Subject: Large pocket-watch wall clock with moving gears

Hello,

We fit out hotel lobbies and restaurants, and our clients want a clock that gives guests something to watch. Please design a large wall clock in the shape of a pocket watch, hanging under its crown and ring. It needs two hands, four Roman numerals and a group of gears turning in the middle for show. The rooms are heated and dry, with bare timber and blackened metalwork, and the clock should belong there. We expect to take 3,000 a year and can pay 90 euros each ex works.

It hangs in wall panels 850 mm wide and 1,000 mm high, and may stand out 100 mm. One person puts it up, so 10 kg is the limit. To be read across a lobby it needs a clear face at least 550 mm across and numerals at least 90 mm high.

The group of gears should be at least 180 mm across. Every wheel in it should turn at least once in 90 seconds, but no faster than four times a minute. There is no mains at the panels, so everything runs on AA cells. The gears run day and night, and their cells should last four months. If the gears stop, the clock must still keep time.

Each panel already has one 6 mm screw with a 12 mm head, the underside of the head 4 mm off the wall. The clock has to hang on that. Guests will pull at it, so it must hold 250 N downwards on top of its own weight.

Cleaners wipe the front every day. It must not scratch, must not break into long sharp pieces, and must keep dust off the face.

Regards,
Purchasing, interiors

The designer's answer:

**What the panel, the screw and the guests ask**

The panel allows 850 x 1,000 x 100 mm and 10 kg. The finished clock is 760 wide, 896 high, 87 deep and weighs 8.3 kg, or 81 N. I size the hanging for a 300 N pull, a fifth over the 250 N asked, so the wall screw carries about 380 N.

**Design decisions**

1. **Two separate drives.** A quartz movement's minute shaft turns once an hour, far too slow for the show. If one gear motor drove both, its flat cells would stop the time. So a quartz movement with its own AA cell drives the hands, and a 3 V gear motor on two AA cells drives the gears.

2. **A branching gear train.** The motor turns a 20-tooth pinion at 2.5 rpm. It drives a 48-tooth wheel, which drives the 48-tooth centre gear and a 34-tooth wheel. The centre gear drives two more 48s, each with its own 34. There is no closed loop, so tooth errors can't lock it. The 48s turn at 2.5 x 20/48 = 1.04 rpm and the 34s at 1.47 rpm. Module 1.6 makes the group over 210 mm across. An open six-spoked wheel rides on the centre gear and meshes with nothing.

3. **Moulded gears.** The eight meshing wheels cut from brass would need about 1.35 kg of solid blanks, plus tooth cutting. At 90 euros a clock I choose ABS, moulded and painted bronze. The three outer 48s share one tool and the three 34s another. The teeth have at least 0.4 mm of backlash before paint.

4. **The show kept off the hands.** The centre gear runs on a brass sleeve around the movement's fixed bush, so it never touches the hand shafts. The sleeve is 21.1 mm long. Its 1.6 flange and the 19 mm of gear and wheel leave 0.5 mm of end float.

5. **Gears in a sunk well.** The gear plate's floor lies 12 mm behind the dial's face. The minute hand then stands 20 mm in front of the numerals. With floor and dial level it would be 32 mm, and harder to read from the side.

6. **Balanced hands.** Both are 0.8 mm aluminium with a steel weight behind the tail. The minute hand's weight is 4.3 g at 68 mm, or 2.8 N mm that the movement needn't lift.

7. **A frame of hollow hoops.** Two 760 mm hoops of 10 x 10 x 1 steel tube, joined by four 60 mm ties, give the watch its outline. The hoops weigh 1.2 kg. In solid bar they would weigh 3.6 kg and bring the clock to more than 10.5 kg, over the limit.

8. **A laminated drum.** The case is a plywood ring, 696 mm outside, 12 thick and 75 deep. Bending one 12 mm board would strain its faces by 6/342 = 1.75 %. Four 3 mm plies, glued up in a form, see 1.5/337.5 = 0.44 %. Their scarf joints sit a quarter turn apart, so three plies are whole at any joint. A steel strap crosses the outer one.

9. **Four posts between drum and frame.** Each is 12 mm bar, welded to the top or bottom tie. The drum slides between them with 1.2 mm to spare at each end. Washers then fill the gaps, and M5 screws from inside enter the posts by 7.5 mm.

10. **A bezel of six pine arcs.** Four arcs would need boards 123 mm wide, with grain 45° off the curve at the ends. Six need about 72 mm and 30°. Black steel plates with brassed nails cover the joints, which fall between nails.

11. **Toughened glass.** Acrylic would save 1.3 kg, but daily wiping scratches it. The 648 x 3 mm pane weighs 2.5 kg and stands on two rubber blocks. It has 1.5 mm of room all round, and the bezel laps it by 6 mm.

12. **A seal with a fixed squeeze.** Foam lies on both faces of the glass. A plywood liner, glued into the dial's groove, presses the rear one. The dial stops on six pine blocks in the drum, so each foam goes from 2 to 1.4 mm however hard the screws are turned.

13. **One keyhole plate with folded tabs.** A flat hanger on four screws in the drum's rear edge would put 380/4 = 95 N on each, in the middle glue line, and pull the plies apart. So the 3 mm steel hanger, which fits under the screw head's 4 mm, has two 22 mm tabs folded forward under the drum's wall, and the drum rests on them. An M5 screw goes through each tab and all four plies into a tee nut on the outside. Even at the tabs' tips, 380 N x 23.5 mm bends the pair to 8,930/66 = 135 MPa, against a yield of 355. One screw alone would carry the 380 N at 380/14.2 = 27 MPa. Two 3 mm pads keep the bottom off the wall.

**How each family is made**

- Hoops and top ring: rolled and butt welded or welded to the stem; one radius each.
- Ties: sawn square from the hoops' tube.
- Posts and stem: turned from weldable bar; the sleeve from brass.
- Drum and liner: bent from 3 mm plies with scarf joints.
- Saddle, crown and strap: one sheet thickness each, rolled or folded. The crown has corner reliefs.
- Frame: powder coated after welding.
- Joint plates (18,000 a year): stamped, with rounded corners.
- Gear pins (18,000 a year): cold headed, brass plated, without undercuts.
- Gears and gear plate: injection moulded, with draft and cored hubs and bosses.
- Dial, bezel arcs and dial blocks: routed from MDF and pine; the arcs are to be varnished, which isn't in the model yet.
- Numerals: cut from 6 mm MDF, drilled from behind and painted gold.
- Hands and weights: laser cut; no hand tip under 2 mm wide.
- Hanger: cut flat, its two tabs folded, zinc plated.

**Bought in**

Quartz movement with a long bush and 44 mm shaft, gear motor, cell holder, glass, foam, rubber blocks, hour-hand eyelet, nails, screws, washers, nuts, pads and cells.

**Assembly, mostly from the back**

1. Weld hoops, ties, posts, saddle, crown, stem and ring in a jig; coat.
2. Fit strap, tee nuts, bezel arcs, dial blocks, joint plates and setting blocks to the drum.
3. Slide the drum into the frame, slip in the outer washers and screw it to the posts while it is empty.
4. Lower in the glass with its front foam.
5. Press the pins through gears and washers into the gear plate. Add motor, pinion, holder, movement, sleeve, centre gear, open wheel, retaining washer and nut.
6. Glue the numerals on the dial and screw the plate through it into their feet. Glue in the liner and add its foam.
7. Fit both hands at twelve, then the nut.
8. Screw this unit to the dial blocks; add hanger, pads and cells.

**Check against the brief**

- Panel 850 x 1,000, depth 100: met, 760 x 896 and 87 over the nail heads.
- 10 kg: met, 8.3 kg.
- Clear face 550: met, 636 mm.
- Numerals 90: met, 111 mm.
- Gear group 180: met, at least 215 mm in height and width.
- Wheel speeds, 0.67 to 4 rpm: met at the motor's rated speed, 1.04 to 2.5 rpm.
- AA cells only, and time independent of the gears: met, with one cell for the hands and two for the gear motor.
- Four months on the gears' cells: to be tested. 2,500 mAh / 0.6 mA = 4,170 h, or 174 days.
- Existing wall screw: met for size, with a 13 mm entry for the 12 mm head, 6.5 mm slot for the 6 mm shank and 3 mm plate in the 4 mm gap. The buyer must still tell us whether it holds 380 N and sits mid-width, 702 to 784 mm above the panel's foot, which leaves room to lift the clock on.
- 250 N pull: to be tested, before anything else. I estimate 6.6 N m at the drum's seam, or 6.5 MPa on the three whole plies.
- Scratching and breakage: met for the pane by toughened glass; the bezel's varnish and the joint plates' paint are to be tested under daily wiping.
- Dust: to be tested.
- 90 euros: not costed. Bought drives, shared gear tools and narrow pine boards serve it, but parts and labour must be priced before release.

**Weak spots, accepted or still open**

- The motor gives 2 N mm, only 2/16 = 0.125 N at the pinion's teeth, so friction in the train needs a test; if it stalls, a stronger motor must go in.
- The pinion is screwed to its shaft and has no end float of its own.
- The hour hand's eyelet grips with an estimated 18 N mm, and half that at the worst sizes.
- The gears have no switch; taking out a cell stops them.
- Changing cells means lifting the clock down. Reaching the hands means removing the hanger and six screws.
- The top ring is an ornament and must not be used for hanging. It stands 42 mm off the wall, out of the panel screw's reach. If someone lifts the clock by it, the 81 N bend its 4.5 mm wire to about 0.3 x 81 x 36 / 8.9 = 98 MPa, against a yield of 355. A guest's 250 N on it would make that 303 MPa, too close for a rough factor of 0.3. This stays open: the ring and its welds must be worked out, or the wire thickened.

design.py (build123d, millimetres) builds the pieces and their assembly, and ends with product, the parts list, where each made piece names the folder of its shop programs. Its other words: bodies: what moves as one, the first standing still; joins: how the copies of a body hold; joints: a tree, each at 0 in the pose drawn; flexible: thin and springy; couples: gears, screws, belts and cables; cables: drawn only; order: each copy with the way it comes from, and how far; show: about six seconds of the product at work; stands: false if it is held, hung or bolted down; mounted: what a wall, door or bench holds; yearly: how many are made in a year; spec: the ratings, loads, sizes and flows of such a product. Part 1 of 2:

FILE: design.py
"""Pocket-watch style wall clock with turning display gears."""
from math import acos, cos, degrees, pi, radians, sin, sqrt, tan

from build123d import *


# Depths (_AT) count from the wall forward, angles anticlockwise from 3 o'clock.
# Steel frame
HOOP_R, TUBE, TUBE_WALL = 380, 10, 1  # the tube's wall
FRAME_AT, TIE_L = 44, 60
POST_D, POST_PITCH, POST_ANGLES = 12, 40, (90, 270)
POST_THREAD, POST_CORE, POST_TAP, POST_DRILL, BOLT_L = 5, 4.2, 12, 15, 22
SHIM_D, SHIM_BORE, SHIM_T = 15, 5.3, 1.2  # ISO 7093 M5 washers on both faces of the drum
SADDLE_L, SADDLE_W, SADDLE_T = 136, 76, 2
CROWN_TOP, CROWN_L, CROWN_W, CROWN_SLOPE, CROWN_T, CROWN_GAP = 409, 106, 60, 16, 1, 0.2
CROWN_END = 32.7  # down the slope, to where the inner edge meets the saddle
STEM_FOOT, SPIGOT_D, SPIGOT_L = CROWN_TOP - HOOP_R - SADDLE_T, 8, 1.5  # the stem runs down to the saddle
CUT_PLAY, SADDLE_HOLES = 0.3, (0, 4.5)  # for the spigot, and a vent
STEM_D, STEM_L = 12, 22
# bead, neck, bulb, shoulder and button of the stem: arcs as (through, to) in radius and height
STEM_ARCS = [((8, 26), (7, 30)), ((7.7, 41), (10.6, 54)), ((11.9, 63), (6.5, 72.5)), ((6.9, 75.5), (4, 78.5))]
RING_R, RING_WIRE, RING_UP, RING_GAP = 36, 4.5, 69, 25
# Drum and glazing
PLIES, PLY_T, SCARF_L = 4, 3, 30  # the drum's plies are glued up in a form, their scarfs a quarter turn apart
DRUM_R, DRUM_T, DRUM_AT, DRUM_H = 348, PLIES * PLY_T, 3, 75
DRUM_IN, BEZEL_AT = DRUM_R - DRUM_T, DRUM_AT + DRUM_H
POST_L = HOOP_R - TUBE - DRUM_R - SHIM_T  # the drum goes in free; the outer washers follow and the hoops spring to suit
POST_DEPTHS = (FRAME_AT + POST_PITCH / 2, FRAME_AT - POST_PITCH / 2)
STRAP_L, STRAP_W, STRAP_T, STRAP_PITCH, STRAP_ANGLE = 50, 20, 1.5, 20, 102.5  # covers the outer ply's scarf
STRAP_HOLES = [s * degrees(STRAP_PITCH / 2 / DRUM_R) for s in (-1, 1)]
ARCS, BEZEL_IN, BEZEL_T = 6, 318, 6
ARC_SWEEP = 360 / ARCS - 0.2  # a gap under each plate takes up the drum's girth
TONGUE_IN, TONGUE_OUT, TONGUE_H = 325.5, DRUM_IN - 0.2, 6
PLATE_IN, PLATE_OUT, PLATE_SHORT, PLATE_LONG, PLATE_T = 319, 347, 92, 108, 0.8
STUD_R, STUD_STEP, STUD_D, NAIL_D, NAIL_L, NAIL_HOLE = 333, 6.3, 7, 1.6, 10, 2.2
PLATE_ANGLES = [30 + i * 360 / ARCS for i in range(ARCS)]
STUD_ANGLES = (-STUD_STEP, 0, STUD_STEP)
ARC_TURN = (360 / ARCS + STUD_STEP) / 2  # the arcs meet beside the middle stud, so that no nail stands in a joint
ARC_HOLES, NAIL_PILOT = [(a - ARC_TURN + 180 / ARCS) % (360 / ARCS) - 180 / ARCS for a in STUD_ANGLES], 1.1
GLASS_R, GLASS_T, TAPE_T, TAPE_FITTED = 324, 3, 2, 1.4  # foam on both sides of the glass
GLASS_AT = BEZEL_AT - TAPE_FITTED - GLASS_T
SETTING_ANGLES, SETTING_SWEEP, SETTING_W = (240, 300), 8, 5  # rubber blocks that the glass stands on
LINER_IN, LINER_T = 319, 3  # the dark wall between dial and glass
# Dial
DIAL_AT, DIAL_T, OPENING_R = 29, 6, 144
DIAL_R, DIAL_FACE = DRUM_IN - 1, DIAL_AT + DIAL_T
GROOVE_W, GROOVE_H = LINER_T + 1, 2
NOTCH_W, NOTCH_R, NOTCH_CORNER = 20, 329, 3.5  # the dial passes the post screws
LINER_AT = DIAL_FACE - GROOVE_H
LINER_H = GLASS_AT - TAPE_FITTED - LINER_AT
NUMERAL_IN, NUMERAL_OUT, SERIF, NUMERAL_T = 173, 284, 9, 6
# place, width of foot bar and of head bar, width of stroke, strokes as (at the foot, at the head)
NUMERALS = {"XII": (90, 86, 95, 11.5, [(-5.5, -35), (-31.5, -10.5), (10, 10), (33.5, 33.5)]),
            "III": (0, 76, 76, 13.5, [(-24.5, -24.5), (0, 0), (24.5, 24.5)]),
            "VI": (270, 62, 89, 13.5, [(-16.5, -31), (-13, -3), (16.5, 28)]),
            "IX": (180, 78, 78, 14, [(-25.5, -25.5), (21, -2.5), (-5.5, 24)])}
BLOCKS, BLOCK_SWEEP, BLOCK_H = 6, 20, BEZEL_AT - TONGUE_H - DIAL_FACE  # the dial's seat, which sets the seals' squeeze
BLOCK_ANGLES = [STRAP_ANGLE + i * 360 / BLOCKS for i in range(BLOCKS)]  # the first one backs the seam
SEAT_R, SEAT_HOLE, SEAT_PILOT_L = 330.5, 3.5, 15  # the dial's screws
HANGER_T, HANGER_W, HANGER_TIP, HANGER_LOW, HANGER_CORNER = DRUM_AT, 84, 32, 286, 4
TAB_ANGLES, TAB_W, TAB_BOLT, TAB_END, TAB_BEND, TAB_SLIT = (-5, 5), 22, 15, 25, 4, 3  # folded forward, under the drum's wall
TAB_R, RIM_R = sqrt(DRUM_IN**2 - (TAB_W / 2)**2), DRUM_R - DRUM_T / 2  # the flat tabs touch the round wall with their edges
TAB_ROOT = TAB_R - HANGER_T - TAB_BEND  # where the bend starts
TEE_D, TEE_FLANGE, TEE_T, TEE_L, TEE_TIGHT = 6.5, 17, 1.2, 8, 0.1  # M5 tee nuts in the drum's outer face
KEY_ENTRY, KEY_SLOT, KEY_LOW, KEY_HIGH = 13, 6.5, 300, 322  # keyhole for a 6 mm wall screw
PILOT_D, PILOT_L, SCREW_HOLE, BOLT_HOLE = 2.5, 8.8, 3.8, 6
SMALL_PILOT, PAD_ANGLES = 2, (235, 305)
# Gear plate
FLOOR_AT, WALL, DISH_R, FLANGE_R = 23, 2.5, 146, 156
DISH_H = DIAL_AT - FLOOR_AT
DISH = [(0, 0), (DISH_R, 0), (DISH_R + 1, DISH_H)]
EAR_R, EAR_W, EAR_T, TIP_L = NUMERAL_IN + SERIF / 2, 14, 4, 3.5  # screwed from behind, through the dial into the numerals' feet
BOSS_D, BOSS_H, BOSS_HOLE, SPRUE_XY, SPRUE_D = 6.4, 8.5, 2.2, (0, 14), 4
CASE, CASE_H, BUSH_D, BUSH_HOLE = 55.6, 15.9, 8, 8.2  # standard quartz movement with M8 x 0.75 bush
FENCE, FENCE_T = 57, 1.6  # takes cases up to 56.5
HOUR_D, MINUTE_D, MINUTE_FLATS, NUT_THREAD = 5.2, 4, 2.8, 2.5  # standard I-shaft for hands
CELL_D, CELL_L, CELL_OFF, CELL_SUNK, SPRING_L, EYELET_R = 14.3, 50.3, 19, 8.5, 3, 3  # AA cell (IEC R6)
DRIVE_L, DRIVE_W, UNIT_H, DRIVE_EARS, DRIVE_TURN, LUG_T = 64, 36, 15, 78, -33, 2
SHAFT_D, SHAFT_FLAT, SHAFT_L, SHAFT_THREAD, SHAFT_TAP, PINION_H = 6, 2.5, 6.5, 3, 6, 6.5  # D-shaft tapped M3
HOLDER_XY, HOLDER_L, HOLDER_W, HOLDER_EARS, CELL_PITCH = (-15, -110), 58, 33, 68, 15.5
# Gears
MODULE, PRESSURE, BACKLASH, FACE_W, WEB, DRAFT, SEAT_DRAFT = 1.6, 20, 0.4, 5.5, 1.8, 1, 0.6
LARGE, SMALL, PINION, CENTRE = 48, 34, 20, 48
WASHER_T, HUB_D, HUB_H, END_FLOAT, PLAY = 1.6, 10, 5, 0.5, 0.25
GEAR_AT = FLOOR_AT + WASHER_T
PIN_D, PIN_HEAD, PIN_HEAD_H, TAIL_D, TAIL_L, TAIL_TIGHT = 6, 13.5, 3, 4, 7, 0.06
PIN_L = WASHER_T + HUB_H + END_FLOAT
STEPS, STEP_R, STEP_IN, CONE_H = 5, 24, 2.4, 15
SLEEVE_D, SLEEVE_FLANGE, NECK_D, NECK_FLAT = 10.4, 16, 17, 7.7
WHEEL_TIP, WHEEL_ROOT, WHEEL_IN, WHEEL_HUB, WHEEL_T, WHEEL_HUB_H = 62, 56, 50.5, 20, 3, 4
WHEEL_TEETH, SPOKES, SPOKE_T, SPOKE_IN, SPOKE_OUT, WHEEL_TURN = 24, 6, 2, 11, 22, 14
DIMPLES, DIMPLE_R, DIMPLE_D, DIMPLE_H = 3, 30, 2.5, 0.5
CENTRE_H = CONE_H + WHEEL_HUB_H
SLEEVE_L = WASHER_T + CENTRE_H + END_FLOAT
SLEEVE_FOOT = SLEEVE_D + 0.4  # tapered like the gear's drafted bore
NUT_AT, NUT_H, BACK_AT = FLOOR_AT + SLEEVE_L + WASHER_T, 4, FLOOR_AT - WALL
BUSH_L = NUT_AT + NUT_H + 0.4 - BACK_AT
# gear: its teeth, the gear that it meshes with, and the direction from that one
TRAIN = {"Large gear-1": (LARGE, "Centre gear-1", 278.5), "Large gear-2": (LARGE, "Centre gear-1", 51),
         "Large gear-3": (LARGE, "Centre gear-1", 171), "Small gear-1": (SMALL, "Large gear-1", 166.5),
         "Small gear-2": (SMALL, "Large gear-2", 300), "Small gear-3": (SMALL, "Large gear-3", 64),
         "Pinion-1": (PINION, "Large gear-1", 11.5)}
# Hands
HAND_T, HOUR_AT, MINUTE_AT, MINUTES = 0.8, 56.5, 61, 114.2
WEIGHT_D, WEIGHT_T, WEIGHT_OFF = 24, 1.2, 68  # balances the minute hand, behind its tail
HOUR_WEIGHT_D, HOUR_WEIGHT_OFF = 15, 75  # balances the hour hand likewise
COLLET_D, COLLET_T, COLLET_HEAD, COLLET_LIP, COLLET_TIGHT = 9, 0.5, 8, 4.5, 0.15
SKIRT_D, SKIRT_BORE, SKIRT_L, LAND, FINGERS, SLIT = 6.2, 5.25, 5, 1.2, 6, 1
FLATS_END, SHAFT_END = MINUTE_AT + HAND_T - 0.2 - BACK_AT, MINUTE_AT + HAND_T + 2.6 - BACK_AT
HOUR_TURN, MINUTE_TURN = 90 - MINUTES / 2, 90 - MINUTES * 6
# half outlines from tip to tail: a point ends a line, two points are an arc (through, to)
MINUTE_HAND = [[(205, 0)], [(205, 1)], [(172, 1.6)], [(153, 4.2), (137, 11)], [(125, 13), (116, 5.5)], [(110, 8)],
               [(86, 3.6), (62, 2.2)], [(34, 4.6), (6, 11.2)], [(-5, 11), (-12, 3.5)], [(-37, 3.5)], [(-43, 8)],
               [(-50, 4.5), (-57, 7)], [(-72, 12.4), (-81, 0)]]
HOUR_HAND = [[(148, 0)], [(148, 1)], [(128, 1.7)], [(110, 5.3), (95, 13)], [(81, 15), (71, 6)], [(65, 9)],
             [(51, 4.6), (37, 3)], [(23, 5.5), (11, 13)], [(-5, 16.2), (-18, 4)], [(-43, 4)], [(-50, 9)],
             [(-57, 5), (-64.5, 7.4)], [(-81, 13.9), (-91.5, 0)]]

UP = (Align.CENTER, Align.CENTER, Align.MIN)
DOWN = (Align.CENTER, Align.CENTER, Align.MAX)


def polar(r, angle, origin=(0, 0)):
    return origin[0] + r * cos(radians(angle)), origin[1] + r * sin(radians(angle))


GEARS = {"Centre gear-1": (CENTRE, (0, 0), WHEEL_TURN)}  # teeth, place, and the turn at which it meshes
for name, (teeth, mate, way) in TRAIN.items():
    mate_teeth, mate_xy, mate_turn = GEARS[mate]
    GEARS[name] = (teeth, polar(MODULE * (teeth + mate_teeth) / 2, way, mate_xy),
                   way + 180 + (180 - (mate_turn - way) * mate_teeth) / teeth)
IDLERS = [name for name in TRAIN if name != "Pinion-1"]
PIN_XY = [GEARS[name][1] for name in IDLERS]
_, DRIVE_XY, PINION_TURN = GEARS["Pinion-1"]
DRIVE_BOSSES = [polar(s * DRIVE_EARS / 2, DRIVE_TURN, DRIVE_XY) for s in (-1, 1)]
HOLDER_BOSSES = [polar(s * HOLDER_EARS / 2, 0, HOLDER_XY) for s in (-1, 1)]
EAR_XY = [polar(EAR_R, numeral[0]) for numeral in NUMERALS.values()]
SEAT_XY = [polar(SEAT_R, a) for a in BLOCK_ANGLES]
POSTS = [(a, d) for a in POST_ANGLES for d in POST_DEPTHS]
# holes in the drum's wall: angle, depth from the wall, diameter, length
DRUM_HOLES = [(a, d, BOLT_HOLE, DRUM_T + 1) for a, d in POSTS] + [(STRAP_ANGLE + a, FRAME_AT, PILOT_D, PILOT_L) for a in STRAP_HOLES]
DRUM_HOLES += [(90 + a, TAB_BOLT, TEE_D - TEE_TIGHT, DRUM_T + 1) for a in TAB_ANGLES]


def radial(angle, r, z):
    """A place on a round wall, with z toward the axis and x along it."""
    return Rot(0, 0, angle) * Pos(r, 0, z) * Rot(0, -90, 0)


def ring(outer, inner, height):
    with BuildPart() as p:
        with BuildSketch():
            Circle(outer)
            Circle(inner, mode=Mode.SUBTRACT)
        extrude(amount=height)
    return p.part


def outline(steps):
    """A line from the first point on: one point ends a straight, two are an arc."""
    with BuildLine() as line:
        for before, step in zip(steps, steps[1:]):
            (Line if len(step) == 1 else ThreePointArc)(before[-1], *step)
    return line.edges()


def turned(*steps):
    """A round piece from its closed half section."""
    steps = [s if isinstance(s, list) else [s] for s in steps]
    with BuildPart() as p:
        with BuildSketch(Plane.XZ):
            make_face(outline(steps + steps[:1]))
        revolve(axis=Axis.Z)
    return p.part


def dome(r, height):
    ball = (r**2 + height**2) / 2 / height
    with BuildPart() as p:
        with Locations((0, 0, height - ball)):
            Sphere(ball)
        split(bisect_by=Plane.XY)
    return p.part


def bead(r, half_width, z):
    return turned((r - half_width, z), [(r, z + 0.8 * half_width), (r + half_width, z)])


def rolled_plate(r, t, length, width, holes, hole_d):
    sweep_angle = degrees(length / (r + t / 2))
    with BuildPart() as p:
        with BuildSketch(Plane.XZ.rotated((0, 0, -sweep_angle / 2))):
            with Locations((r + t / 2, 0)):
                Rectangle(t, width)
        revolve(axis=Axis.Z, revolution_arc=sweep_angle)
        with Locations([radial(a, r, 0) for a in holes]):
            Cylinder(hole_d / 2, 4 * t, mode=Mode.SUBTRACT)
    return p.part


def segment(outer, inner, height, sweep_angle):
    with BuildPart() as p:
        with BuildSketch(Plane.XZ.rotated((0, 0, -sweep_angle / 2))):
            with Locations((inner, 0)):
                Rectangle(outer - inner, height, align=Align.MIN)
        revolve(axis=Axis.Z, revolution_arc=sweep_angle)
    return p.part


# Steel frame
def make_hoop():
    with BuildPart() as p:
        with BuildSketch(Plane.XZ):
            with Locations((HOOP_R - TUBE / 2, 0)):
                RectangleRounded(TUBE, TUBE, 2 * TUBE_WALL)
            offset(amount=-TUBE_WALL, mode=Mode.SUBTRACT)
        revolve(axis=Axis.Z)
    return p.part


def make_tie():
    with BuildPart() as p:
        with BuildSketch():
            RectangleRounded(TUBE, TUBE, 2 * TUBE_WALL)
            offset(amount=-TUBE_WALL, mode=Mode.SUBTRACT)
        extrude(amount=TIE_L / 2, both=True)
    return p.part


def make_post():
    with BuildPart() as p:
        Cylinder(POST_D / 2, POST_L, align=DOWN)
        chamfer(p.edges().sort_by(Axis.Z)[-1], 0.5)
        Hole(POST_CORE / 2, POST_DRILL)
        Hole(POST_THREAD / 2, POST_TAP)
    return p.part


def make_saddle():
    return rolled_plate(HOOP_R, SADDLE_T, SADDLE_L, SADDLE_W, SADDLE_HOLES, SPIGOT_D + CUT_PLAY)


def make_crown():
    t, bend, drop = CROWN_T, 2 * CROWN_T, 40
    flat_l = CROWN_L - 2 * bend * tan(radians(90 - CROWN_SLOPE) / 2)
    with BuildSketch() as gable:
        Trapezoid(CROWN_L + 2 * drop * tan(radians(CROWN_SLOPE)), drop, 90 - CROWN_SLOPE, align=(Align.CENTER, Align.MAX))
        fillet(gable.vertices().group_by(Axis.Y)[-1], bend)
    with BuildPart() as p:
        with BuildSketch(Plane.XZ):  # top and sloping ends
            add(gable.sketch)
            offset(amount=-t, mode=Mode.SUBTRACT)
            with Locations(polar(CROWN_END, CROWN_SLOPE - 90, (CROWN_L / 2, 0))):
                Rectangle(drop, drop, CROWN_SLOPE, align=(Align.CENTER, Align.MAX), mode=Mode.SUBTRACT)
            split(bisect_by=Plane.YZ)
            mirror(about=Plane.YZ)
        extrude(amount=CROWN_W / 2 - t - CROWN_GAP, both=True)
        with Locations((0, CROWN_W / 2, 0), (0, -CROWN_W / 2, 0)):  # corner reliefs
            Box(2 * CROWN_L, 2 * bend, bend * (1 - sin(radians(CROWN_SLOPE))), align=DOWN, mode=Mode.SUBTRACT)
        with BuildSketch(Plane.YZ) as s:  # bends to the front and back
            RectangleRounded(CROWN_W, drop, bend, align=(Align.CENTER, Align.MAX))
            offset(amount=-t, mode=Mode.SUBTRACT)
            split(bisect_by=Plane.ZX.offset(-bend))
        extrude(amount=flat_l / 2, both=True)
        with BuildSketch(Plane.XZ.offset(CROWN_W / 2 - t), Plane.XZ.offset(-CROWN_W / 2)):
            add(gable.sketch)
            split(bisect_by=Plane.ZX.offset(-bend), keep=Keep.BOTTOM)
        extrude(amount=t)
        with Locations((0, 0, -CROWN_TOP)):  # seat on the saddle
            Cylinder(HOOP_R + SADDLE_T, 2 * CROWN_W, rotation=(90, 0, 0), mode=Mode.SUBTRACT)
        Hole((STEM_D + CUT_PLAY) / 2, t)
    return p.part


def make_stem():
    end = -STEM_FOOT - SPIGOT_L
    return turned((0, end), (SPIGOT_D / 2, end), (SPIGOT_D / 2, -STEM_FOOT), (STEM_D / 2, -STEM_FOOT), (STEM_D / 2, STEM_L),
                  *map(list, STEM_ARCS), (0, STEM_ARCS[-1][1][1]))


def make_top_ring():
    with BuildPart() as p:
        with BuildSketch(Plane.XZ):
            with Locations((RING_R, 0)):
                Circle(RING_WIRE / 2)
        revolve(axis=Axis.Z, revolution_arc=360 - RING_GAP)
    return p.part


# Drum, bezel and dial
def make_drum():  # the glued plies are drawn as one wall
    with BuildPart() as p:
        add(ring(DRUM_R, DRUM_IN, DRUM_H))
        for angle, depth, d, length in DRUM_HOLES:
            with Locations(radial(angle, DRUM_R, depth - DRUM_AT)):
                Cylinder(d / 2, 2 * length, mode=Mode.SUBTRACT)
    return p.part


def make_seam_strap():
    return rolled_plate(DRUM_R, STRAP_T, STRAP_L, STRAP_W, STRAP_HOLES, SCREW_HOLE)


def make_bezel_arc():
    with BuildPart() as p:
        with BuildSketch(Plane.XZ.rotated((0, 0, -ARC_SWEEP / 2))):
            Polygon((BEZEL_IN, 0), (TONGUE_IN, 0), (TONGUE_IN, -TONGUE_H), (TONGUE_OUT, -TONGUE_H), (TONGUE_OUT, 0),
                    (DRUM_R, 0), (DRUM_R, BEZEL_T), (BEZEL_IN, BEZEL_T), align=None)
        revolve(axis=Axis.Z, revolution_arc=ARC_SWEEP)
        with Locations([polar(STUD_R, a) for a in ARC_HOLES]):
            Hole(NAIL_PILOT / 2)
    return p.part


def make_joint_plate():
    inner = (sqrt(PLATE_IN**2 - (PLATE_SHORT / 2)**2), PLATE_SHORT / 2)
    outer = (sqrt(PLATE_OUT**2 - (PLATE_LONG / 2)**2), PLATE_LONG / 2)
    with BuildPart() as p:
        with BuildSketch() as s:
            make_face(outline([[inner], [(PLATE_IN, 0), (inner[0], -inner[1])], [(outer[0], -outer[1])],
                               [(PLATE_OUT, 0), outer], [inner]]))
            fillet(s.vertices(), PLATE_T)
            with Locations([polar(STUD_R, a) for a in STUD_ANGLES]):
                Circle(NAIL_HOLE / 2, mode=Mode.SUBTRACT)
        extrude(amount=PLATE_T, dir=(0, 0, 1))
    return p.part


def make_liner():
    return ring(LINER_IN + LINER_T, LINER_IN, LINER_H)


def make_dial():
    with BuildPart() as p:
        with BuildSketch():
            Circle(DIAL_R)
            Circle(OPENING_R, mode=Mode.SUBTRACT)
            with Locations([Rot(0, 0, a) * Pos(NOTCH_R, 0) for a in POST_ANGLES]):
                RectangleRounded(NOTCH_W, NOTCH_W, NOTCH_CORNER, align=(Align.MIN, Align.CENTER), mode=Mode.SUBTRACT)
        extrude(amount=DIAL_T)
        middle = LINER_IN + LINER_T / 2
        with Locations((0, 0, DIAL_T - GROOVE_H)):
            add(ring(middle + GROOVE_W / 2, middle - GROOVE_W / 2, GROOVE_H), mode=Mode.SUBTRACT)
        for places, d in ((EAR_XY, SMALL_PILOT), (SEAT_XY, SEAT_HOLE)):
            with Locations(places):
                Hole(d / 2)
    return p.part


def make_numeral(name):
    _, foot_w, head_w, stroke, strokes = NUMERALS[name]
    low, high = NUMERAL_IN + SERIF, NUMERAL_OUT - SERIF
    with BuildPart() as p:
        with BuildSketch():
            for foot, head in strokes:
                over = (head - foot) * SERIF / (high - low)
                Polygon((foot - over - stroke / 2, NUMERAL_IN), (foot - over + stroke / 2, NUMERAL_IN),
                        (head + over + stroke / 2, NUMERAL_OUT), (head + over - stroke / 2, NUMERAL_OUT), align=None)
            Circle(high + 1, mode=Mode.INTERSECT)
            Circle(low - 1, mode=Mode.SUBTRACT)
        extrude(amount=NUMERAL_T)
        for r, width in ((NUMERAL_IN, foot_w), (high, head_w)):
            with BuildSketch():
                Circle(r + SERIF)
                Circle(r, mode=Mode.SUBTRACT)
                Rectangle(width, NUMERAL_OUT + 1, align=(Align.CENTER, Align.MIN), mode=Mode.INTERSECT)
            extrude(amount=NUMERAL_T)
        with Locations((0, EAR_R)):
            Cylinder(SMALL_PILOT / 2, TIP_L, align=UP, mode=Mode.SUBTRACT)
    return p.part


def make_numeral_xii():
    return make_numeral("XII")

def make_numeral_iii():
    return make_numeral("III")


def make_numeral_vi():
    return make_numeral("VI")


def make_numeral_ix():
    return make_numeral("IX")


def make_dial_block():
    with BuildPart() as p:
        add(segment(DRUM_IN, TONGUE_IN, BLOCK_H, BLOCK_SWEEP))
        with Locations((SEAT_R, 0)):
            Cylinder(SMALL_PILOT / 2, SEAT_PILOT_L, align=UP, mode=Mode.SUBTRACT)
    return p.part

def hanger_blank():
    with BuildSketch() as s:
        Polygon((HANGER_LOW, -HANGER_TIP / 2), (TONGUE_IN, -HANGER_W / 2), (DRUM_R, -HANGER_W / 2), (DRUM_R, HANGER_W / 2),
                (TONGUE_IN, HANGER_W / 2), (HANGER_LOW, HANGER_TIP / 2), align=None)
        Circle(DRUM_R - 0.2, mode=Mode.INTERSECT)
        fillet([v for v in s.vertices() if abs(v.Y) > 1], HANGER_CORNER)
        with Locations((KEY_LOW, 0)):
            Circle(KEY_ENTRY / 2, mode=Mode.SUBTRACT)
        SlotCenterPoint(((KEY_LOW + KEY_HIGH) / 2, 0), (KEY_HIGH, 0), KEY_SLOT, mode=Mode.SUBTRACT)
        with Locations([Rot(0, 0, a) * Pos(TAB_ROOT - 1, 0) for a in TAB_ANGLES]):  # room and reliefs for the tabs
            Rectangle(2 * DRUM_T, TAB_W + 2 * TAB_SLIT, align=(Align.MIN, Align.CENTER), mode=Mode.SUBTRACT)
    return s.sketch


def hanger_tab():
    """A folded tab with its bend, running on into the plate."""
    inner, tip, middle = TAB_R - HANGER_T, DRUM_AT - TAB_END, (TAB_ROOT, -TAB_BEND)
    with BuildPart() as p:
        with BuildSketch(Plane.XZ):
            make_face(outline([[(TAB_ROOT - HANGER_T, 0)], [(TAB_ROOT, 0)], [polar(TAB_BEND, 45, middle), (inner, -TAB_BEND)],
                               [(inner, tip)], [(TAB_R, tip)], [(TAB_R, -TAB_BEND)],
                               [polar(TAB_BEND + HANGER_T, 45, middle), (TAB_ROOT, HANGER_T)],
                               [(TAB_ROOT - HANGER_T, HANGER_T)], [(TAB_ROOT - HANGER_T, 0)]]))
        extrude(amount=TAB_W / 2, both=True)
        with Locations([Pos(inner, 0, DRUM_AT - TAB_BOLT) * Rot(0, 90, 0)]):
            Cylinder(BOLT_HOLE / 2, 4 * HANGER_T, mode=Mode.SUBTRACT)
    return p.part


def make_hanger():
    with BuildPart() as p:
        extrude(hanger_blank(), HANGER_T)
        with Locations([Pos(0, 0, 0) * Rot(0, 0, a) for a in TAB_ANGLES]):
            add(hanger_tab())
    return p.part


# Gear plate and gears
def make_gear_plate():
    with BuildPart() as p:
        add(turned(*DISH, (FLANGE_R, DISH_H), (FLANGE_R, DISH_H - WALL),
                   (DISH_R + WALL + 0.6, DISH_H - WALL), (DISH_R + WALL - 0.4, -WALL), (0, -WALL)))
        with BuildSketch(Plane.XY.offset(DISH_H)):
            for xy in EAR_XY:
                SlotCenterPoint(Vector(xy) * (FLANGE_R + EAR_R) / 2 / EAR_R, xy, EAR_W)
        extrude(amount=-WALL)
        with BuildSketch(Plane.XY.offset(DISH_H - WALL)):
            with Locations(EAR_XY):
                Circle(SCREW_HOLE)
        extrude(amount=WALL - EAR_T, taper=DRAFT)
        with BuildSketch(Plane.XY.offset(-WALL)):
            with Locations(DRIVE_BOSSES + HOLDER_BOSSES):
                Circle(BOSS_D / 2)
        extrude(amount=-BOSS_H, taper=DRAFT)
        with BuildSketch(Plane.XY.offset(-WALL)):
            with Locations(PIN_XY):
                Circle(TAIL_D)
        extrude(amount=WALL - TAIL_L, taper=DRAFT)
        with BuildSketch(Plane.XY.offset(-WALL)):  # fence that keeps the movement from turning
            RectangleRounded(FENCE + 2 * FENCE_T, FENCE + 2 * FENCE_T, 2 + FENCE_T)
            RectangleRounded(FENCE, FENCE, 2, mode=Mode.SUBTRACT)
        extrude(amount=-WALL, taper=3 * DRAFT)
        with Locations(SPRUE_XY):  # stub of the sprue under the centre gear
            Cone(SPRUE_D / 2 + 0.1, SPRUE_D / 2, DISH_H, align=UP)
        for places, d in (([(0, 0)], BUSH_HOLE), ([DRIVE_XY], SHAFT_D + 2), (PIN_XY, TAIL_D - TAIL_TIGHT), (EAR_XY, SCREW_HOLE)):
            with Locations(places):
                Hole(d / 2)
        for places, z in ((DRIVE_BOSSES, 0), (HOLDER_BOSSES, -WALL)):  # cored for the screws
            with BuildSketch(Plane.XY.offset(z)):
                with Locations(places):
                    Circle(BOSS_HOLE / 2)
            extrude(amount=-WALL - BOSS_H, taper=-SEAT_DRAFT, mode=Mode.SUBTRACT)
    return p.part


def tooth_outline(teeth, relief):
    """Teeth whose flanks are arcs close to the involute, all faces set back by relief."""
    pitch, step = MODULE * teeth / 2, 360 / teeth
    base, root, tip = pitch * cos(radians(PRESSURE)), pitch - 1.25 * MODULE - relief, pitch + MODULE - relief

    def half(r):
        involute = [tan(a) - a for a in (radians(PRESSURE), acos(min(1, base / r)))]
        return degrees((pi * MODULE - BACKLASH) / 4 / pitch - relief / r + involute[0] - involute[1])

    steps = [[polar(root, -half(root))]]
    for a in (i * step for i in range(teeth)):
        steps += [[polar(r, a - half(r)) for r in (pitch, tip)], [polar(tip, a + half(tip))],
                  [polar(r, a + half(r)) for r in (pitch, root)], [polar(root, a + step - half(root))]]
    return outline(steps)


def toothed_rim(teeth):
    """The rim with its drafted teeth, and its inner radius."""
    inner = MODULE * teeth / 2 - 3 * MODULE
    with BuildPart() as p:
        for z in (0, FACE_W):
            with BuildSketch(Plane.XY.offset(z)):
                make_face(tooth_outline(teeth, z * tan(radians(SEAT_DRAFT))))
        loft(ruled=True)
        add(turned((0, 0), (inner + 0.2, 0), (inner, (FACE_W - WEB) / 2), (inner, (FACE_W + WEB) / 2), (inner + 0.5, FACE_W),
                   (0, FACE_W)), mode=Mode.SUBTRACT)
    return p.part, inner


def dished_gear(teeth, terrace, beads):
    """A gear with a sunk web, a raised middle and round beads (radius, half width)."""
    rim, inner = toothed_rim(teeth)
    low = (FACE_W - WEB) / 2
    with BuildPart() as p:
        add(rim)
        add(turned((0, 0), (HUB_D / 2 - 0.2, 0), (HUB_D / 2, HUB_H - WEB), (terrace - 1, HUB_H - WEB), (terrace, low),
                   (inner + 1, low), (inner + 1, low + WEB), (terrace + 1, low + WEB), (terrace, HUB_H), (0, HUB_H)))
        for r, w in beads:
            add(bead(r, w, HUB_H))
        for r, w in beads[:1]:  # the wide bead is cored from behind
            add(bead(r, 0.7 * w, HUB_H - WEB), mode=Mode.SUBTRACT)
    return p.part


def make_large_gear():
    with BuildPart() as p:
        add(dished_gear(LARGE, 24.5, [(11.8, 2), (15.6, 1), (22.6, 1.2)]))
        Hole((PIN_D + PLAY) / 2)
    return p.part


def make_small_gear():
    with BuildPart() as p:
        add(dished_gear(SMALL, 14, [(11.4, 2)]))
        Hole((PIN_D + PLAY) / 2)
    return p.part


def shaft_socket():
    with BuildPart() as p:
        with BuildSketch():
            Circle(SHAFT_D / 2 + 0.1)
            split(bisect_by=Plane.YZ.offset(SHAFT_FLAT + 0.1), keep=Keep.BOTTOM)
        extrude(amount=SHAFT_L - WASHER_T)
    return p.part


def make_pinion():
    with BuildPart() as p:
        add(dished_gear(PINION, 7.5, []))
        with Locations((0, 0, HUB_H)):
            add(dome(PIN_HEAD / 2, PIN_HEAD_H - 1))
        split(bisect_by=Plane.XY.offset(PINION_H), keep=Keep.BOTTOM)  # seat of the screw
        add(shaft_socket(), mode=Mode.SUBTRACT)
        Hole(SHAFT_THREAD / 2 + 0.2)
    return p.part


def centre_bore():
    return turned((0, 0), ((SLEEVE_FOOT + PLAY) / 2, 0), ((SLEEVE_D + PLAY) / 2, CENTRE_H), (0, CENTRE_H))


def make_centre_gear():
    rim, inner = toothed_rim(CENTRE)
    low, hub = (FACE_W - WEB) / 2, SLEEVE_D / 2 + WEB + 0.2
    rise = (CONE_H - low - WEB) / STEPS
    stairs = [q for i in range(STEPS) for q in ((STEP_R - i * STEP_IN, low + WEB + i * rise),
                                                (STEP_R - i * STEP_IN - 0.4, low + WEB + (i + 1) * rise))]
    with BuildPart() as p:
        add(rim)
        add(turned((0, 0), (hub, 0), (hub + 0.2, CONE_H - WEB), (STEP_R - STEPS * STEP_IN - 0.5, CONE_H - WEB),
                   (STEP_R - 0.5, low), (inner + 1, low), (inner + 1, low + WEB), *stairs, (0, CONE_H)))
        with BuildSketch(Plane.XY.offset(CONE_H)):  # neck with a flat for the open wheel
            Circle(NECK_D / 2)
            split(bisect_by=Plane.YZ.offset(NECK_FLAT), keep=Keep.BOTTOM)
        extrude(amount=WHEEL_HUB_H, taper=SEAT_DRAFT)
        add(centre_bore(), mode=Mode.SUBTRACT)
    return p.part


def make_open_wheel():
    with BuildPart() as p:
        with BuildSketch():
            Circle(WHEEL_ROOT)
            with PolarLocations(WHEEL_ROOT - 1, WHEEL_TEETH, start_angle=180 / WHEEL_TEETH):
                Trapezoid(8.5, WHEEL_TIP - WHEEL_ROOT + 1, 80, rotation=-90, align=(Align.CENTER, Align.MIN))
        extrude(amount=WHEEL_T, taper=DRAFT)
        Cone(WHEEL_IN, WHEEL_IN + 0.3, WHEEL_T, align=UP, mode=Mode.SUBTRACT)
        add(bead(WHEEL_IN + 1.8, 1.2, WHEEL_T))
        with BuildSketch():
            with PolarLocations(0, SPOKES):
                Polygon((WHEEL_HUB - 2, -SPOKE_IN / 2), (WHEEL_IN + 1, -SPOKE_OUT / 2), (WHEEL_IN + 1, SPOKE_OUT / 2),
                        (WHEEL_HUB - 2, SPOKE_IN / 2), align=None)
        extrude(amount=SPOKE_T, taper=DRAFT)
        add(turned((0, 0), (WHEEL_HUB, 0), (WHEEL_HUB - 0.4, WHEEL_HUB_H), (WHEEL_HUB - 2.4, WHEEL_HUB_H), (WHEEL_HUB - 3, SPOKE_T),
                   (NECK_D / 2 + 2.6, SPOKE_T), (NECK_D / 2 + 2, WHEEL_HUB_H), (0, WHEEL_HUB_H)))
        with Locations((0, 0, SPOKE_T - DIMPLE_H)), PolarLocations(DIMPLE_R, DIMPLES, start_angle=360 / SPOKES):
            Cone(DIMPLE_D / 2 - DIMPLE_H, DIMPLE_D / 2, DIMPLE_H, align=UP, mode=Mode.SUBTRACT)
        add(bead(WHEEL_IN + 2.4, 1.4, 0), mode=Mode.SUBTRACT)  # cores the rim from behind
        with BuildSketch():
            Circle((NECK_D + PLAY) / 2)
            split(bisect_by=Plane.YZ.offset(NECK_FLAT + PLAY / 2), keep=Keep.BOTTOM)
        extrude(amount=WHEEL_HUB_H, taper=-SEAT_DRAFT, mode=Mode.SUBTRACT)
    return p.part


PIN_SECTION = [(0, -TAIL_L), (TAIL_D / 2 - 0.4, -TAIL_L), (TAIL_D / 2, 0.8 - TAIL_L), (TAIL_D / 2, 0), (PIN_D / 2, 0), (PIN_D / 2, PIN_L),
               (PIN_HEAD / 2, PIN_L), (PIN_HEAD / 2, PIN_L + 1)]


def make_gear_pin():
    with BuildPart() as p:
        add(turned(*PIN_SECTION, (0, PIN_L + 1)))
        with Locations((0, 0, PIN_L + 1)):
            add(dome(PIN_HEAD / 2, PIN_HEAD_H - 1))
    return p.part


def make_sleeve():
    with BuildPart() as p:
        Cylinder(SLEEVE_FLANGE / 2, WASHER_T, align=UP)
        with Locations((0, 0, WASHER_T)):
            Cone(SLEEVE_FOOT / 2, SLEEVE_D / 2, SLEEVE_L - WASHER_T, align=UP)
        chamfer(p.edges().sort_by(Axis.Z)[-1], 0.3)
        Hole(BUSH_HOLE / 2)
    return p.part


# Hands
def hand_outline(half):
    with BuildSketch() as s:
        make_face(outline(half + half[:1]))
        mirror(about=Plane.XZ)
    return s.sketch


def make_hour_hand():
    with BuildPart() as p:
        with BuildSketch():
            add(hand_outline(HOUR_HAND))
            Circle(SKIRT_D / 2 + 0.05, mode=Mode.SUBTRACT)
        extrude(amount=HAND_T)
    return p.part


def make_minute_hand():
    with BuildSketch() as slot:
        Circle((MINUTE_D + PLAY) / 2)
        Rectangle(2 * MINUTE_D, MINUTE_FLATS + PLAY, mode=Mode.INTERSECT)
    with BuildPart() as p:
        with BuildSketch():
            add(hand_outline(MINUTE_HAND))
            add(slot.sketch, mode=Mode.SUBTRACT)
        extrude(amount=HAND_T)
    return p.part


def disc(r, height):
    with BuildPart() as p:
        Cylinder(r, height, align=UP)
    return p.part


def make_balance_weight():
    return disc(WEIGHT_D / 2, WEIGHT_T)


def make_hour_weight():
    return disc(HOUR_WEIGHT_D / 2, WEIGHT_T)


# Bought parts; the units have their origin on the face that lies against the gear plate
def make_hour_collet():  # an eyelet rolled into the hand: its lip seats on the hour tube's end, its fingers spring onto the tube
    end, grip, bore, top = -COLLET_T - SKIRT_L, (HOUR_D - COLLET_TIGHT) / 2, SKIRT_BORE / 2, HAND_T + COLLET_T
    with BuildPart() as p:
        add(turned((bore + 0.1, end), (SKIRT_D / 2, end), (SKIRT_D / 2, -COLLET_T), (COLLET_D / 2, -COLLET_T), (COLLET_D / 2, 0),
                   (SKIRT_D / 2, 0), (SKIRT_D / 2, HAND_T), (COLLET_HEAD / 2, HAND_T), (COLLET_HEAD / 2, top), (COLLET_LIP / 2, top),
                   (COLLET_LIP / 2, HAND_T), (bore, HAND_T), (bore, end + LAND), (grip, end + LAND), (grip, end + 0.4)))
        with Locations((0, 0, end)), PolarLocations(SKIRT_D / 2, FINGERS):
            Box(2, SLIT, SKIRT_L, align=UP, mode=Mode.SUBTRACT)
    return p.part


def cell_bay():
    with BuildPart() as p:
        Cylinder(CELL_D / 2 + 0.25, CELL_L + SPRING_L, rotation=(0, 90, 0))
        Box(CELL_L + SPRING_L, CELL_D - 0.7, CELL_D, align=DOWN)  # lips that the cell snaps past
        with Locations(Plane.YZ.offset(-(CELL_L + SPRING_L) / 2)):  # eyelet that holds the contact spring
            Cylinder(EYELET_R, 1, align=UP, mode=Mode.SUBTRACT)
    return p.part


def make_movement():
    with BuildPart() as p:
        with BuildSketch():
            RectangleRounded(CASE, CASE, 3)
        extrude(amount=-CASE_H)
        Cylinder(BUSH_D / 2, BUSH_L, align=UP)
        Cylinder(HOUR_D / 2 + 0.05, HOUR_AT, align=UP, mode=Mode.SUBTRACT)
        with Locations((0, -CELL_OFF, -CELL_SUNK)):
            add(cell_bay(), mode=Mode.SUBTRACT)
        with Locations((CELL_OFF, 0, -CASE_H)):  # the setting wheel turns, but is drawn as one with the case
            add(ring(8, 6, 3), mode=Mode.SUBTRACT)
    return p.part


def make_hour_tube():
    return ring(HOUR_D / 2, MINUTE_D / 2 + 0.05, HOUR_AT + HAND_T - BACK_AT)


def make_minute_shaft():
    with BuildPart() as p:
        Cylinder(MINUTE_D / 2, MINUTE_AT - BACK_AT, align=UP)
        with BuildSketch(Plane.XY.offset(MINUTE_AT - BACK_AT)):
            Circle(MINUTE_D / 2)
            Rectangle(2 * MINUTE_D, MINUTE_FLATS, mode=Mode.INTERSECT)
        extrude(amount=FLATS_END + BACK_AT - MINUTE_AT)
        Cylinder(NUT_THREAD / 2, SHAFT_END, align=UP)
    return p.part


def make_hand_nut():
    return turned((NUT_THREAD / 2, 0), (3.5, 0), (3.5, 2), [(2.4, 3.7), (0, 4.5)], (0, 3.4), (NUT_THREAD / 2, 3.4))


def unit_body(length, width, ears):
    with BuildPart() as p:
        with BuildSketch():
            RectangleRounded(length, width, 2)
        extrude(amount=-UNIT_H)
        with BuildSketch(Plane.XY.offset(-BOSS_H)):
            SlotCenterToCenter(ears, 8)
            with GridLocations(ears, 0, 2, 1):
                Circle(1.6, mode=Mode.SUBTRACT)
        extrude(amount=-LUG_T)
    return p.part


DRIVE_TAGS = [(x, -DRIVE_W / 2 - 3, -BOSS_H) for x in (-8, 8)]
HOLDER_BAYS = [(CELL_PITCH / 2, 0), (-CELL_PITCH / 2, 180)]  # head to tail, in series
HOLDER_TAGS = [(HOLDER_L / 2 + 3, y, -BOSS_H) for y, _ in HOLDER_BAYS]


def make_drive():
    with BuildPart() as p:
        add(unit_body(DRIVE_L, DRIVE_W, DRIVE_EARS))
        Hole(SHAFT_D / 2 + 0.05, BOSS_H)
        with Locations(DRIVE_TAGS):
            Box(2.5, 4, 0.5, align=(Align.CENTER, Align.MIN, Align.CENTER))
    return p.part


def make_drive_shaft():
    with BuildPart() as p:
        with BuildSketch(Plane.XY.offset(WALL)):
            Circle(SHAFT_D / 2)
            split(bisect_by=Plane.YZ.offset(SHAFT_FLAT), keep=Keep.BOTTOM)
        extrude(amount=SHAFT_L)
        with Locations((0, 0, WALL)):
            Cylinder(SHAFT_D / 2, WALL + BOSS_H, align=DOWN)
        with Locations((0, 0, WALL + SHAFT_L)):
            Hole(SHAFT_THREAD / 2, SHAFT_TAP)
    return p.part


def make_cell_holder():
    with BuildPart() as p:
        add(unit_body(HOLDER_L, HOLDER_W, HOLDER_EARS))
        with Locations([Pos(0, y, -CELL_SUNK) * Rot(0, 0, turn) for y, turn in HOLDER_BAYS]):
            add(cell_bay(), mode=Mode.SUBTRACT)
        with Locations(HOLDER_TAGS):
            Box(4, 2.5, 0.5, align=(Align.MAX, Align.CENTER, Align.CENTER))
    return p.part


def make_cell():
    return turned((0, 0), (CELL_D / 2, 0), (CELL_D / 2, CELL_L - 1.2), (2.55, CELL_L - 1.2), (2.55, CELL_L), (0, CELL_L))


def make_glass():
    return disc(GLASS_R, GLASS_T)


def make_stud():
    return turned((0, -NAIL_L), (NAIL_D / 2, 2 - NAIL_L), (NAIL_D / 2, 0), (STUD_D / 2, 0), [(2.1, 1.9), (0, 2.6)])


def make_tapping_screw(d, length, head_d, head_h):
    return turned((0, -length), (d / 10, -length), (d / 2, 0.8 * d - length), (d / 2, 0), (head_d / 2, 0),
                  (head_d / 2, 0.55 * head_h), [(0.44 * head_d, 0.85 * head_h), (head_d / 3, head_h)], (0, head_h))


def make_button_screw(d, length):
    return turned((0, -length), (d / 2, -length), (d / 2, 0), (0.95 * d, 0), [(0.72 * d, 0.36 * d), (0.4 * d, 0.55 * d)], (0, 0.55 * d))


def make_tee_nut():
    return turned((POST_THREAD / 2, -TEE_T), (TEE_FLANGE / 2, -TEE_T), (TEE_FLANGE / 2, 0), (TEE_D / 2, 0), (TEE_D / 2, TEE_L),
                  (POST_THREAD / 2, TEE_L))


def make_movement_nut():
    with BuildPart() as p:
        with BuildSketch():
            RegularPolygon(6.5, 6, major_radius=False)
            Circle(BUSH_D / 2, mode=Mode.SUBTRACT)
        extrude(amount=NUT_H)
    return p.part


FACE = Pos(0, 0, HOOP_R) * Rot(90, 0, 0)


def at(depth, turn=0, xy=(0, 0)):
    return FACE * Pos(*xy, depth) * Rot(0, 0, turn)


def on_drum(angle, depth, lift=0):
    """Where a washer lies against the inside of the drum."""
    return FACE * radial(angle, sqrt(DRUM_IN**2 - (SHIM_D / 2)**2) - lift, depth)


def in_bay(x, y, turn=0):
    return at(BACK_AT - CELL_SUNK, turn, (x, y)) * Rot(0, 90, 0) * Pos(0, 0, (SPRING_L - CELL_L) / 2)


if __name__ == "__main__":
    hoop, tie, post, arc, plate, stud = make_hoop(), make_tie(), make_post(), make_bezel_arc(), make_joint_plate(), make_stud()
    large, small, pin, block, cell = make_large_gear(), make_small_gear(), make_gear_pin(), make_dial_block(), make_cell()
    post_screw, hanger_screw, strap_screw = make_button_screw(POST_THREAD, BOLT_L), make_button_screw(POST_THREAD, 16), make_tapping_screw(3.5, 9.5, 6.6, 2.9)
    holder_screw, drive_screw, plate_screw, dial_screw = (make_tapping_screw(2.9, length, 5.5, 2.4) for length in (9.5, 13, 13, 19))

    shim, setting = ring(SHIM_D / 2, SHIM_BORE / 2, SHIM_T), segment(TONGUE_IN, GLASS_R, SETTING_W, SETTING_SWEEP)
    washer, pad = ring(6, 3.2, WASHER_T), turned((0, 0), (5, 0), (4.2, -DRUM_AT), (0, -DRUM_AT))
    tape, tee_nut = ring(LINER_IN + LINER_T, LINER_IN, TAPE_T), make_tee_nut()
    bays = [in_bay(0, -CELL_OFF)] + [in_bay(HOLDER_XY[0], HOLDER_XY[1] + y, turn) for y, turn in HOLDER_BAYS]
    # the contact springs are coils, drawn as tubes of their fitted length
    spring = turned((EYELET_R, 0), (EYELET_R + 0.5, 0), (EYELET_R + 0.5, -SPRING_L), (EYELET_R, -SPRING_L))
    gear = {name: at(GEAR_AT, turn, xy) for name, (_, xy, turn) in GEARS.items()}
    top, flip, lug_at = Pos(0, -FRAME_AT, HOOP_R + CROWN_TOP), Rot(180, 0, 0), BACK_AT - BOSS_H - LUG_T
    assembly = Compound(children=[
        *[at(FRAME_AT + s * (TIE_L + TUBE) / 2) * hoop for s in (-1, 1)],  # Hoop
        *[at(FRAME_AT, a) * Pos(HOOP_R - TUBE / 2, 0) * tie for a in (90, 270, 0, 180)],  # Tie
        *[FACE * radial(a, DRUM_R + SHIM_T, d) * post for a, d in POSTS],  # Post
        at(FRAME_AT, 90) * make_saddle(),  # Saddle-1
        top * make_crown(),  # Crown-1
        top * make_stem(),  # Stem-1

        at(FRAME_AT, RING_GAP / 2 - 90, (0, CROWN_TOP + RING_UP)) * make_top_ring(),  # Top ring-1
        at(DRUM_AT) * make_drum(),  # Drum-1
        at(FRAME_AT, STRAP_ANGLE) * make_seam_strap(),  # Seam strap-1
        *[FACE * radial(STRAP_ANGLE + a, DRUM_R + STRAP_T, FRAME_AT) * flip * strap_screw for a in STRAP_HOLES],  # Strap screw
        *[FACE * radial(a, DRUM_R + SHIM_T, d) * shim for a, d in POSTS],  # Post washer
        *[on_drum(a, d) * shim for a, d in POSTS],  # Post washer
        *[on_drum(a, d, SHIM_T) * post_screw for a, d in POSTS],  # Post screw
        *[at(BEZEL_AT, a + ARC_TURN) * arc for a in PLATE_ANGLES],  # Bezel arc
        *[at(BEZEL_AT + BEZEL_T, a) * plate for a in PLATE_ANGLES],  # Joint plate
        *[at(BEZEL_AT + BEZEL_T + PLATE_T, 0, polar(STUD_R, a + b)) * stud for a in PLATE_ANGLES for b in STUD_ANGLES],  # Stud
        at(BEZEL_AT - TAPE_FITTED) * tape,  # Glazing tape-1
        at(GLASS_AT - TAPE_T) * tape,  # Liner seal-1
        *[at(BEZEL_AT - SETTING_W, a) * setting for a in SETTING_ANGLES],  # Setting block
        at(GLASS_AT) * make_glass(),  # Glass-1
        at(LINER_AT) * make_liner(),  # Liner-1
        at(DIAL_AT) * make_dial(),  # Dial-1
        at(DIAL_FACE, NUMERALS["XII"][0] - 90) * make_numeral_xii(),  # Numeral XII-1
        at(DIAL_FACE, NUMERALS["III"][0] - 90) * make_numeral_iii(),  # Numeral III-1
        at(DIAL_FACE, NUMERALS["VI"][0] - 90) * make_numeral_vi(),  # Numeral VI-1
        at(DIAL_FACE, NUMERALS["IX"][0] - 90) * make_numeral_ix(),  # Numeral IX-1
        *[at(DIAL_FACE, a) * block for a in BLOCK_ANGLES],  # Dial block
        *[at(DIAL_AT, 0, xy) * flip * dial_screw for xy in SEAT_XY],  # Dial screw
        at(DRUM_AT, 90) * flip * make_hanger(),  # Hanger-1
        *[FACE * radial(90 + a, DRUM_R, TAB_BOLT) * tee_nut for a in TAB_ANGLES],  # Tee nut
        *[FACE * radial(90 + a, TAB_R - HANGER_T, TAB_BOLT) * hanger_screw for a in TAB_ANGLES],  # Hanger screw
        *[at(DRUM_AT, 0, polar(RIM_R, a)) * pad for a in PAD_ANGLES],  # Wall pad
        at(FLOOR_AT) * make_gear_plate(),  # Gear plate-1
        *[at(DIAL_AT - EAR_T, 0, xy) * flip * plate_screw for xy in EAR_XY],  # Plate screw
        *[at(FLOOR_AT, 0, xy) * washer for xy in PIN_XY],  # Thrust washer
        *[gear[name] * large for name in IDLERS[:3]],  # Large gear
        *[gear[name] * small for name in IDLERS[3:]],  # Small gear
        *[at(FLOOR_AT, 0, xy) * pin for xy in PIN_XY],  # Gear pin
        gear["Pinion-1"] * make_pinion(),  # Pinion-1
        at(GEAR_AT + PINION_H, 0, DRIVE_XY) * make_button_screw(SHAFT_THREAD, 6),  # Pinion screw-1
        gear["Centre gear-1"] * make_centre_gear(),  # Centre gear-1
        at(GEAR_AT + CONE_H, WHEEL_TURN) * make_open_wheel(),  # Open wheel-1
        at(FLOOR_AT) * make_sleeve(),  # Sleeve-1
        at(FLOOR_AT + SLEEVE_L) * ring(8, 4.2, WASHER_T),  # Retaining washer-1
        at(NUT_AT) * make_movement_nut(),  # Movement nut-1
        at(BACK_AT) * make_movement(),  # Movement-1
        at(BACK_AT) * make_hour_tube(),  # Hour tube-1
        at(BACK_AT, MINUTE_TURN) * make_minute_shaft(),  # Minute shaft-1
        at(HOUR_AT, HOUR_TURN) * make_hour_hand(),  # Hour hand-1
        at(HOUR_AT) * make_hour_collet(),  # Hour collet-1
        at(HOUR_AT - WEIGHT_T, 0, polar(-HOUR_WEIGHT_OFF, HOUR_TURN)) * make_hour_weight(),  # Hour weight-1
        at(MINUTE_AT, MINUTE_TURN) * make_minute_hand(),  # Minute hand-1
        at(MINUTE_AT - WEIGHT_T, 0, polar(-WEIGHT_OFF, MINUTE_TURN)) * make_balance_weight(),  # Balance weight-1
        at(MINUTE_AT + HAND_T) * make_hand_nut(),  # Hand nut-1
        at(BACK_AT, DRIVE_TURN, DRIVE_XY) * make_drive(),  # Gear motor-1
        at(BACK_AT, PINION_TURN, DRIVE_XY) * make_drive_shaft(),  # Motor shaft-1
        *[at(lug_at, 0, xy) * flip * drive_screw for xy in DRIVE_BOSSES],  # Motor screw
        at(BACK_AT, 0, HOLDER_XY) * make_cell_holder(),  # Cell holder-1
        *[at(lug_at, 0, xy) * flip * holder_screw for xy in HOLDER_BOSSES],  # Holder screw
        bays[0] * spring,  # Movement spring-1
        *[bay * spring for bay in bays[1:]],  # Holder spring
        *[bay * cell for bay in bays],  # Cell
    ])


def copies(name, count):
    return [f"{name}-{i + 1}" for i in range(count)]


def made(material, finish, *names):
    return {n: {"folder": n.lower().replace(" ", "_"), "material": material, "finish": finish} for n in names}


def point(place, local=(0, 0, 0)):
    return [round(v, 3) for v in (place * Pos(*local)).position]


def put(names, way, travel=100):
    return {"put": [names] if isinstance(names, str) else names, "from": way, "travel": travel}


def outward(angle):
    return [round(cos(radians(angle)), 5), 0, round(sin(radians(angle)), 5)]


def hinge(name, xy, axis, **more):
    return {"name": name, "type": "hinge", "on": "case", "moves": name, "at": point(at(GEAR_AT, 0, xy)), "axis": axis, **more}


FRONT, REAR, ABOVE, BELOW = [0, -1, 0], [0, 1, 0], [0, 0, 1], [0, 0, -1]
BLACK, BRONZE, GOLD = "#22252a paint", "#b08a5e paint", "#b39a6b paint"
QUARTZ = "high-torque quartz clock movement 1.5 V, 56 x 56 x 16, 44 mm I-shaft, 5.2 mm hour tube, with setting wheel and AA bay"
MOTOR = "stepping display gear motor 3 V 0.6 mA, 2.5 rpm, 2 N mm, 6 mm D-shaft tapped M3"
HOLDER = "battery holder 2 x AA in series, 3 V, spring contacts"
BODY = {name: name.lower().replace("-", " ") for name in GEARS} | {"Pinion-1": "pinion", "Centre gear-1": "centre gear"}
MESHES = [("Large gear-1", "Pinion-1"), ("Centre gear-1", "Large gear-1")] + [(n, TRAIN[n][1]) for n in IDLERS[1:]]
HAND_THREAD, BUSH_THREAD = {"d": NUT_THREAD, "pitch": 0.45}, {"d": BUSH_D, "pitch": 0.75}

product = {
    "name": "Pocket-watch style wall clock with turning gears",
    "yearly": 3000,
    "pieces": {
        **made("mild steel S235", BLACK, "Hoop", "Tie", "Post", "Stem"),
        **made("structural steel S355", BLACK, "Top ring"),
        **made("steel DC01", BLACK, "Saddle", "Crown", "Seam strap", "Joint plate"),
        **made("galvanised steel DX51D", "zinc steel", "Balance weight", "Hour weight"),
        **made("structural steel S355", "zinc steel", "Hanger"),
        **made("plywood", "#96785a paint", "Drum"),
        **made("plywood", "#3c4043 paint", "Liner"),
        **made("pine", "pine", "Bezel arc", "Dial block"),
        **made("MDF", "#989692 paint", "Dial"),
        **made("MDF", GOLD, *(f"Numeral {n}" for n in NUMERALS)),
        **made("ABS", "#26292b plastic", "Gear plate"),
        **made("ABS", BRONZE, "Large gear", "Small gear", "Pinion", "Centre gear", "Open wheel"),
        **made("cold-heading steel C10C", "brass", "Gear pin"),
        **made("brass C360", "brass", "Sleeve"),
        **made("aluminium 5052-H32", "#33373d paint", "Hour hand", "Minute hand"),
        "Hour collet": {"bought": "slit hard brass hour-hand eyelet for a 5.2 mm tube", "material": "brass", "finish": "brass", "flexible": True},
        "Glass": {"bought": "toughened glass disc 648 x 3", "material": "glass", "finish": "clear"},
        "Glazing tape": {"bought": "double-sided foam glazing tape 3 x 2", "material": "foam", "finish": "dark grey rubber"},
        "Liner seal": {"bought": "self-adhesive foam sealing strip 3 x 2", "material": "foam", "finish": "dark grey rubber"},
        "Setting block": {"bought": "self-adhesive EPDM glazing block 45 x 5 x 1.5", "material": "rubber EPDM", "finish": "black rubber"},
        "Stud": {"bought": "brassed dome-head nail 1.6 x 10, head 7", "material": "steel", "finish": "brass"},
        "Post screw": {"bought": "ISO7380 M5x22"},  # tightened to 1 N m
        "Post washer": {"bought": "large washer ISO 7093 M5, 5.3 x 15 x 1.2", "material": "steel", "finish": "blackened steel"},
        "Pinion screw": {"bought": "ISO7380 M3x6", "finish": "brass"},
        "Strap screw": {"bought": "TAPPING 3.5x9.5", "finish": "blackened steel"},
        "Dial screw": {"bought": "TAPPING 2.9x19"},
        "Hanger screw": {"bought": "ISO7380 M5x16"},
        "Tee nut": {"bought": "pronged tee nut M5, flange 17, barrel 6.5 x 8", "material": "steel", "finish": "zinc steel", "threads": [
            {"male": False, "d": POST_THREAD, "pitch": 0.8, "from": [0, 0, -TEE_T], "to": [0, 0, TEE_L]}]},
        "Plate screw": {"bought": "TAPPING 2.9x13"},
        "Motor screw": {"bought": "TAPPING 2.9x13"},
        "Holder screw": {"bought": "TAPPING 2.9x9.5"},
        "Wall pad": {"bought": "FOOT 10x3"},
        "Thrust washer": {"bought": "NYLON M6"},
        "Retaining washer": {"bought": "ISO7089 M8"},
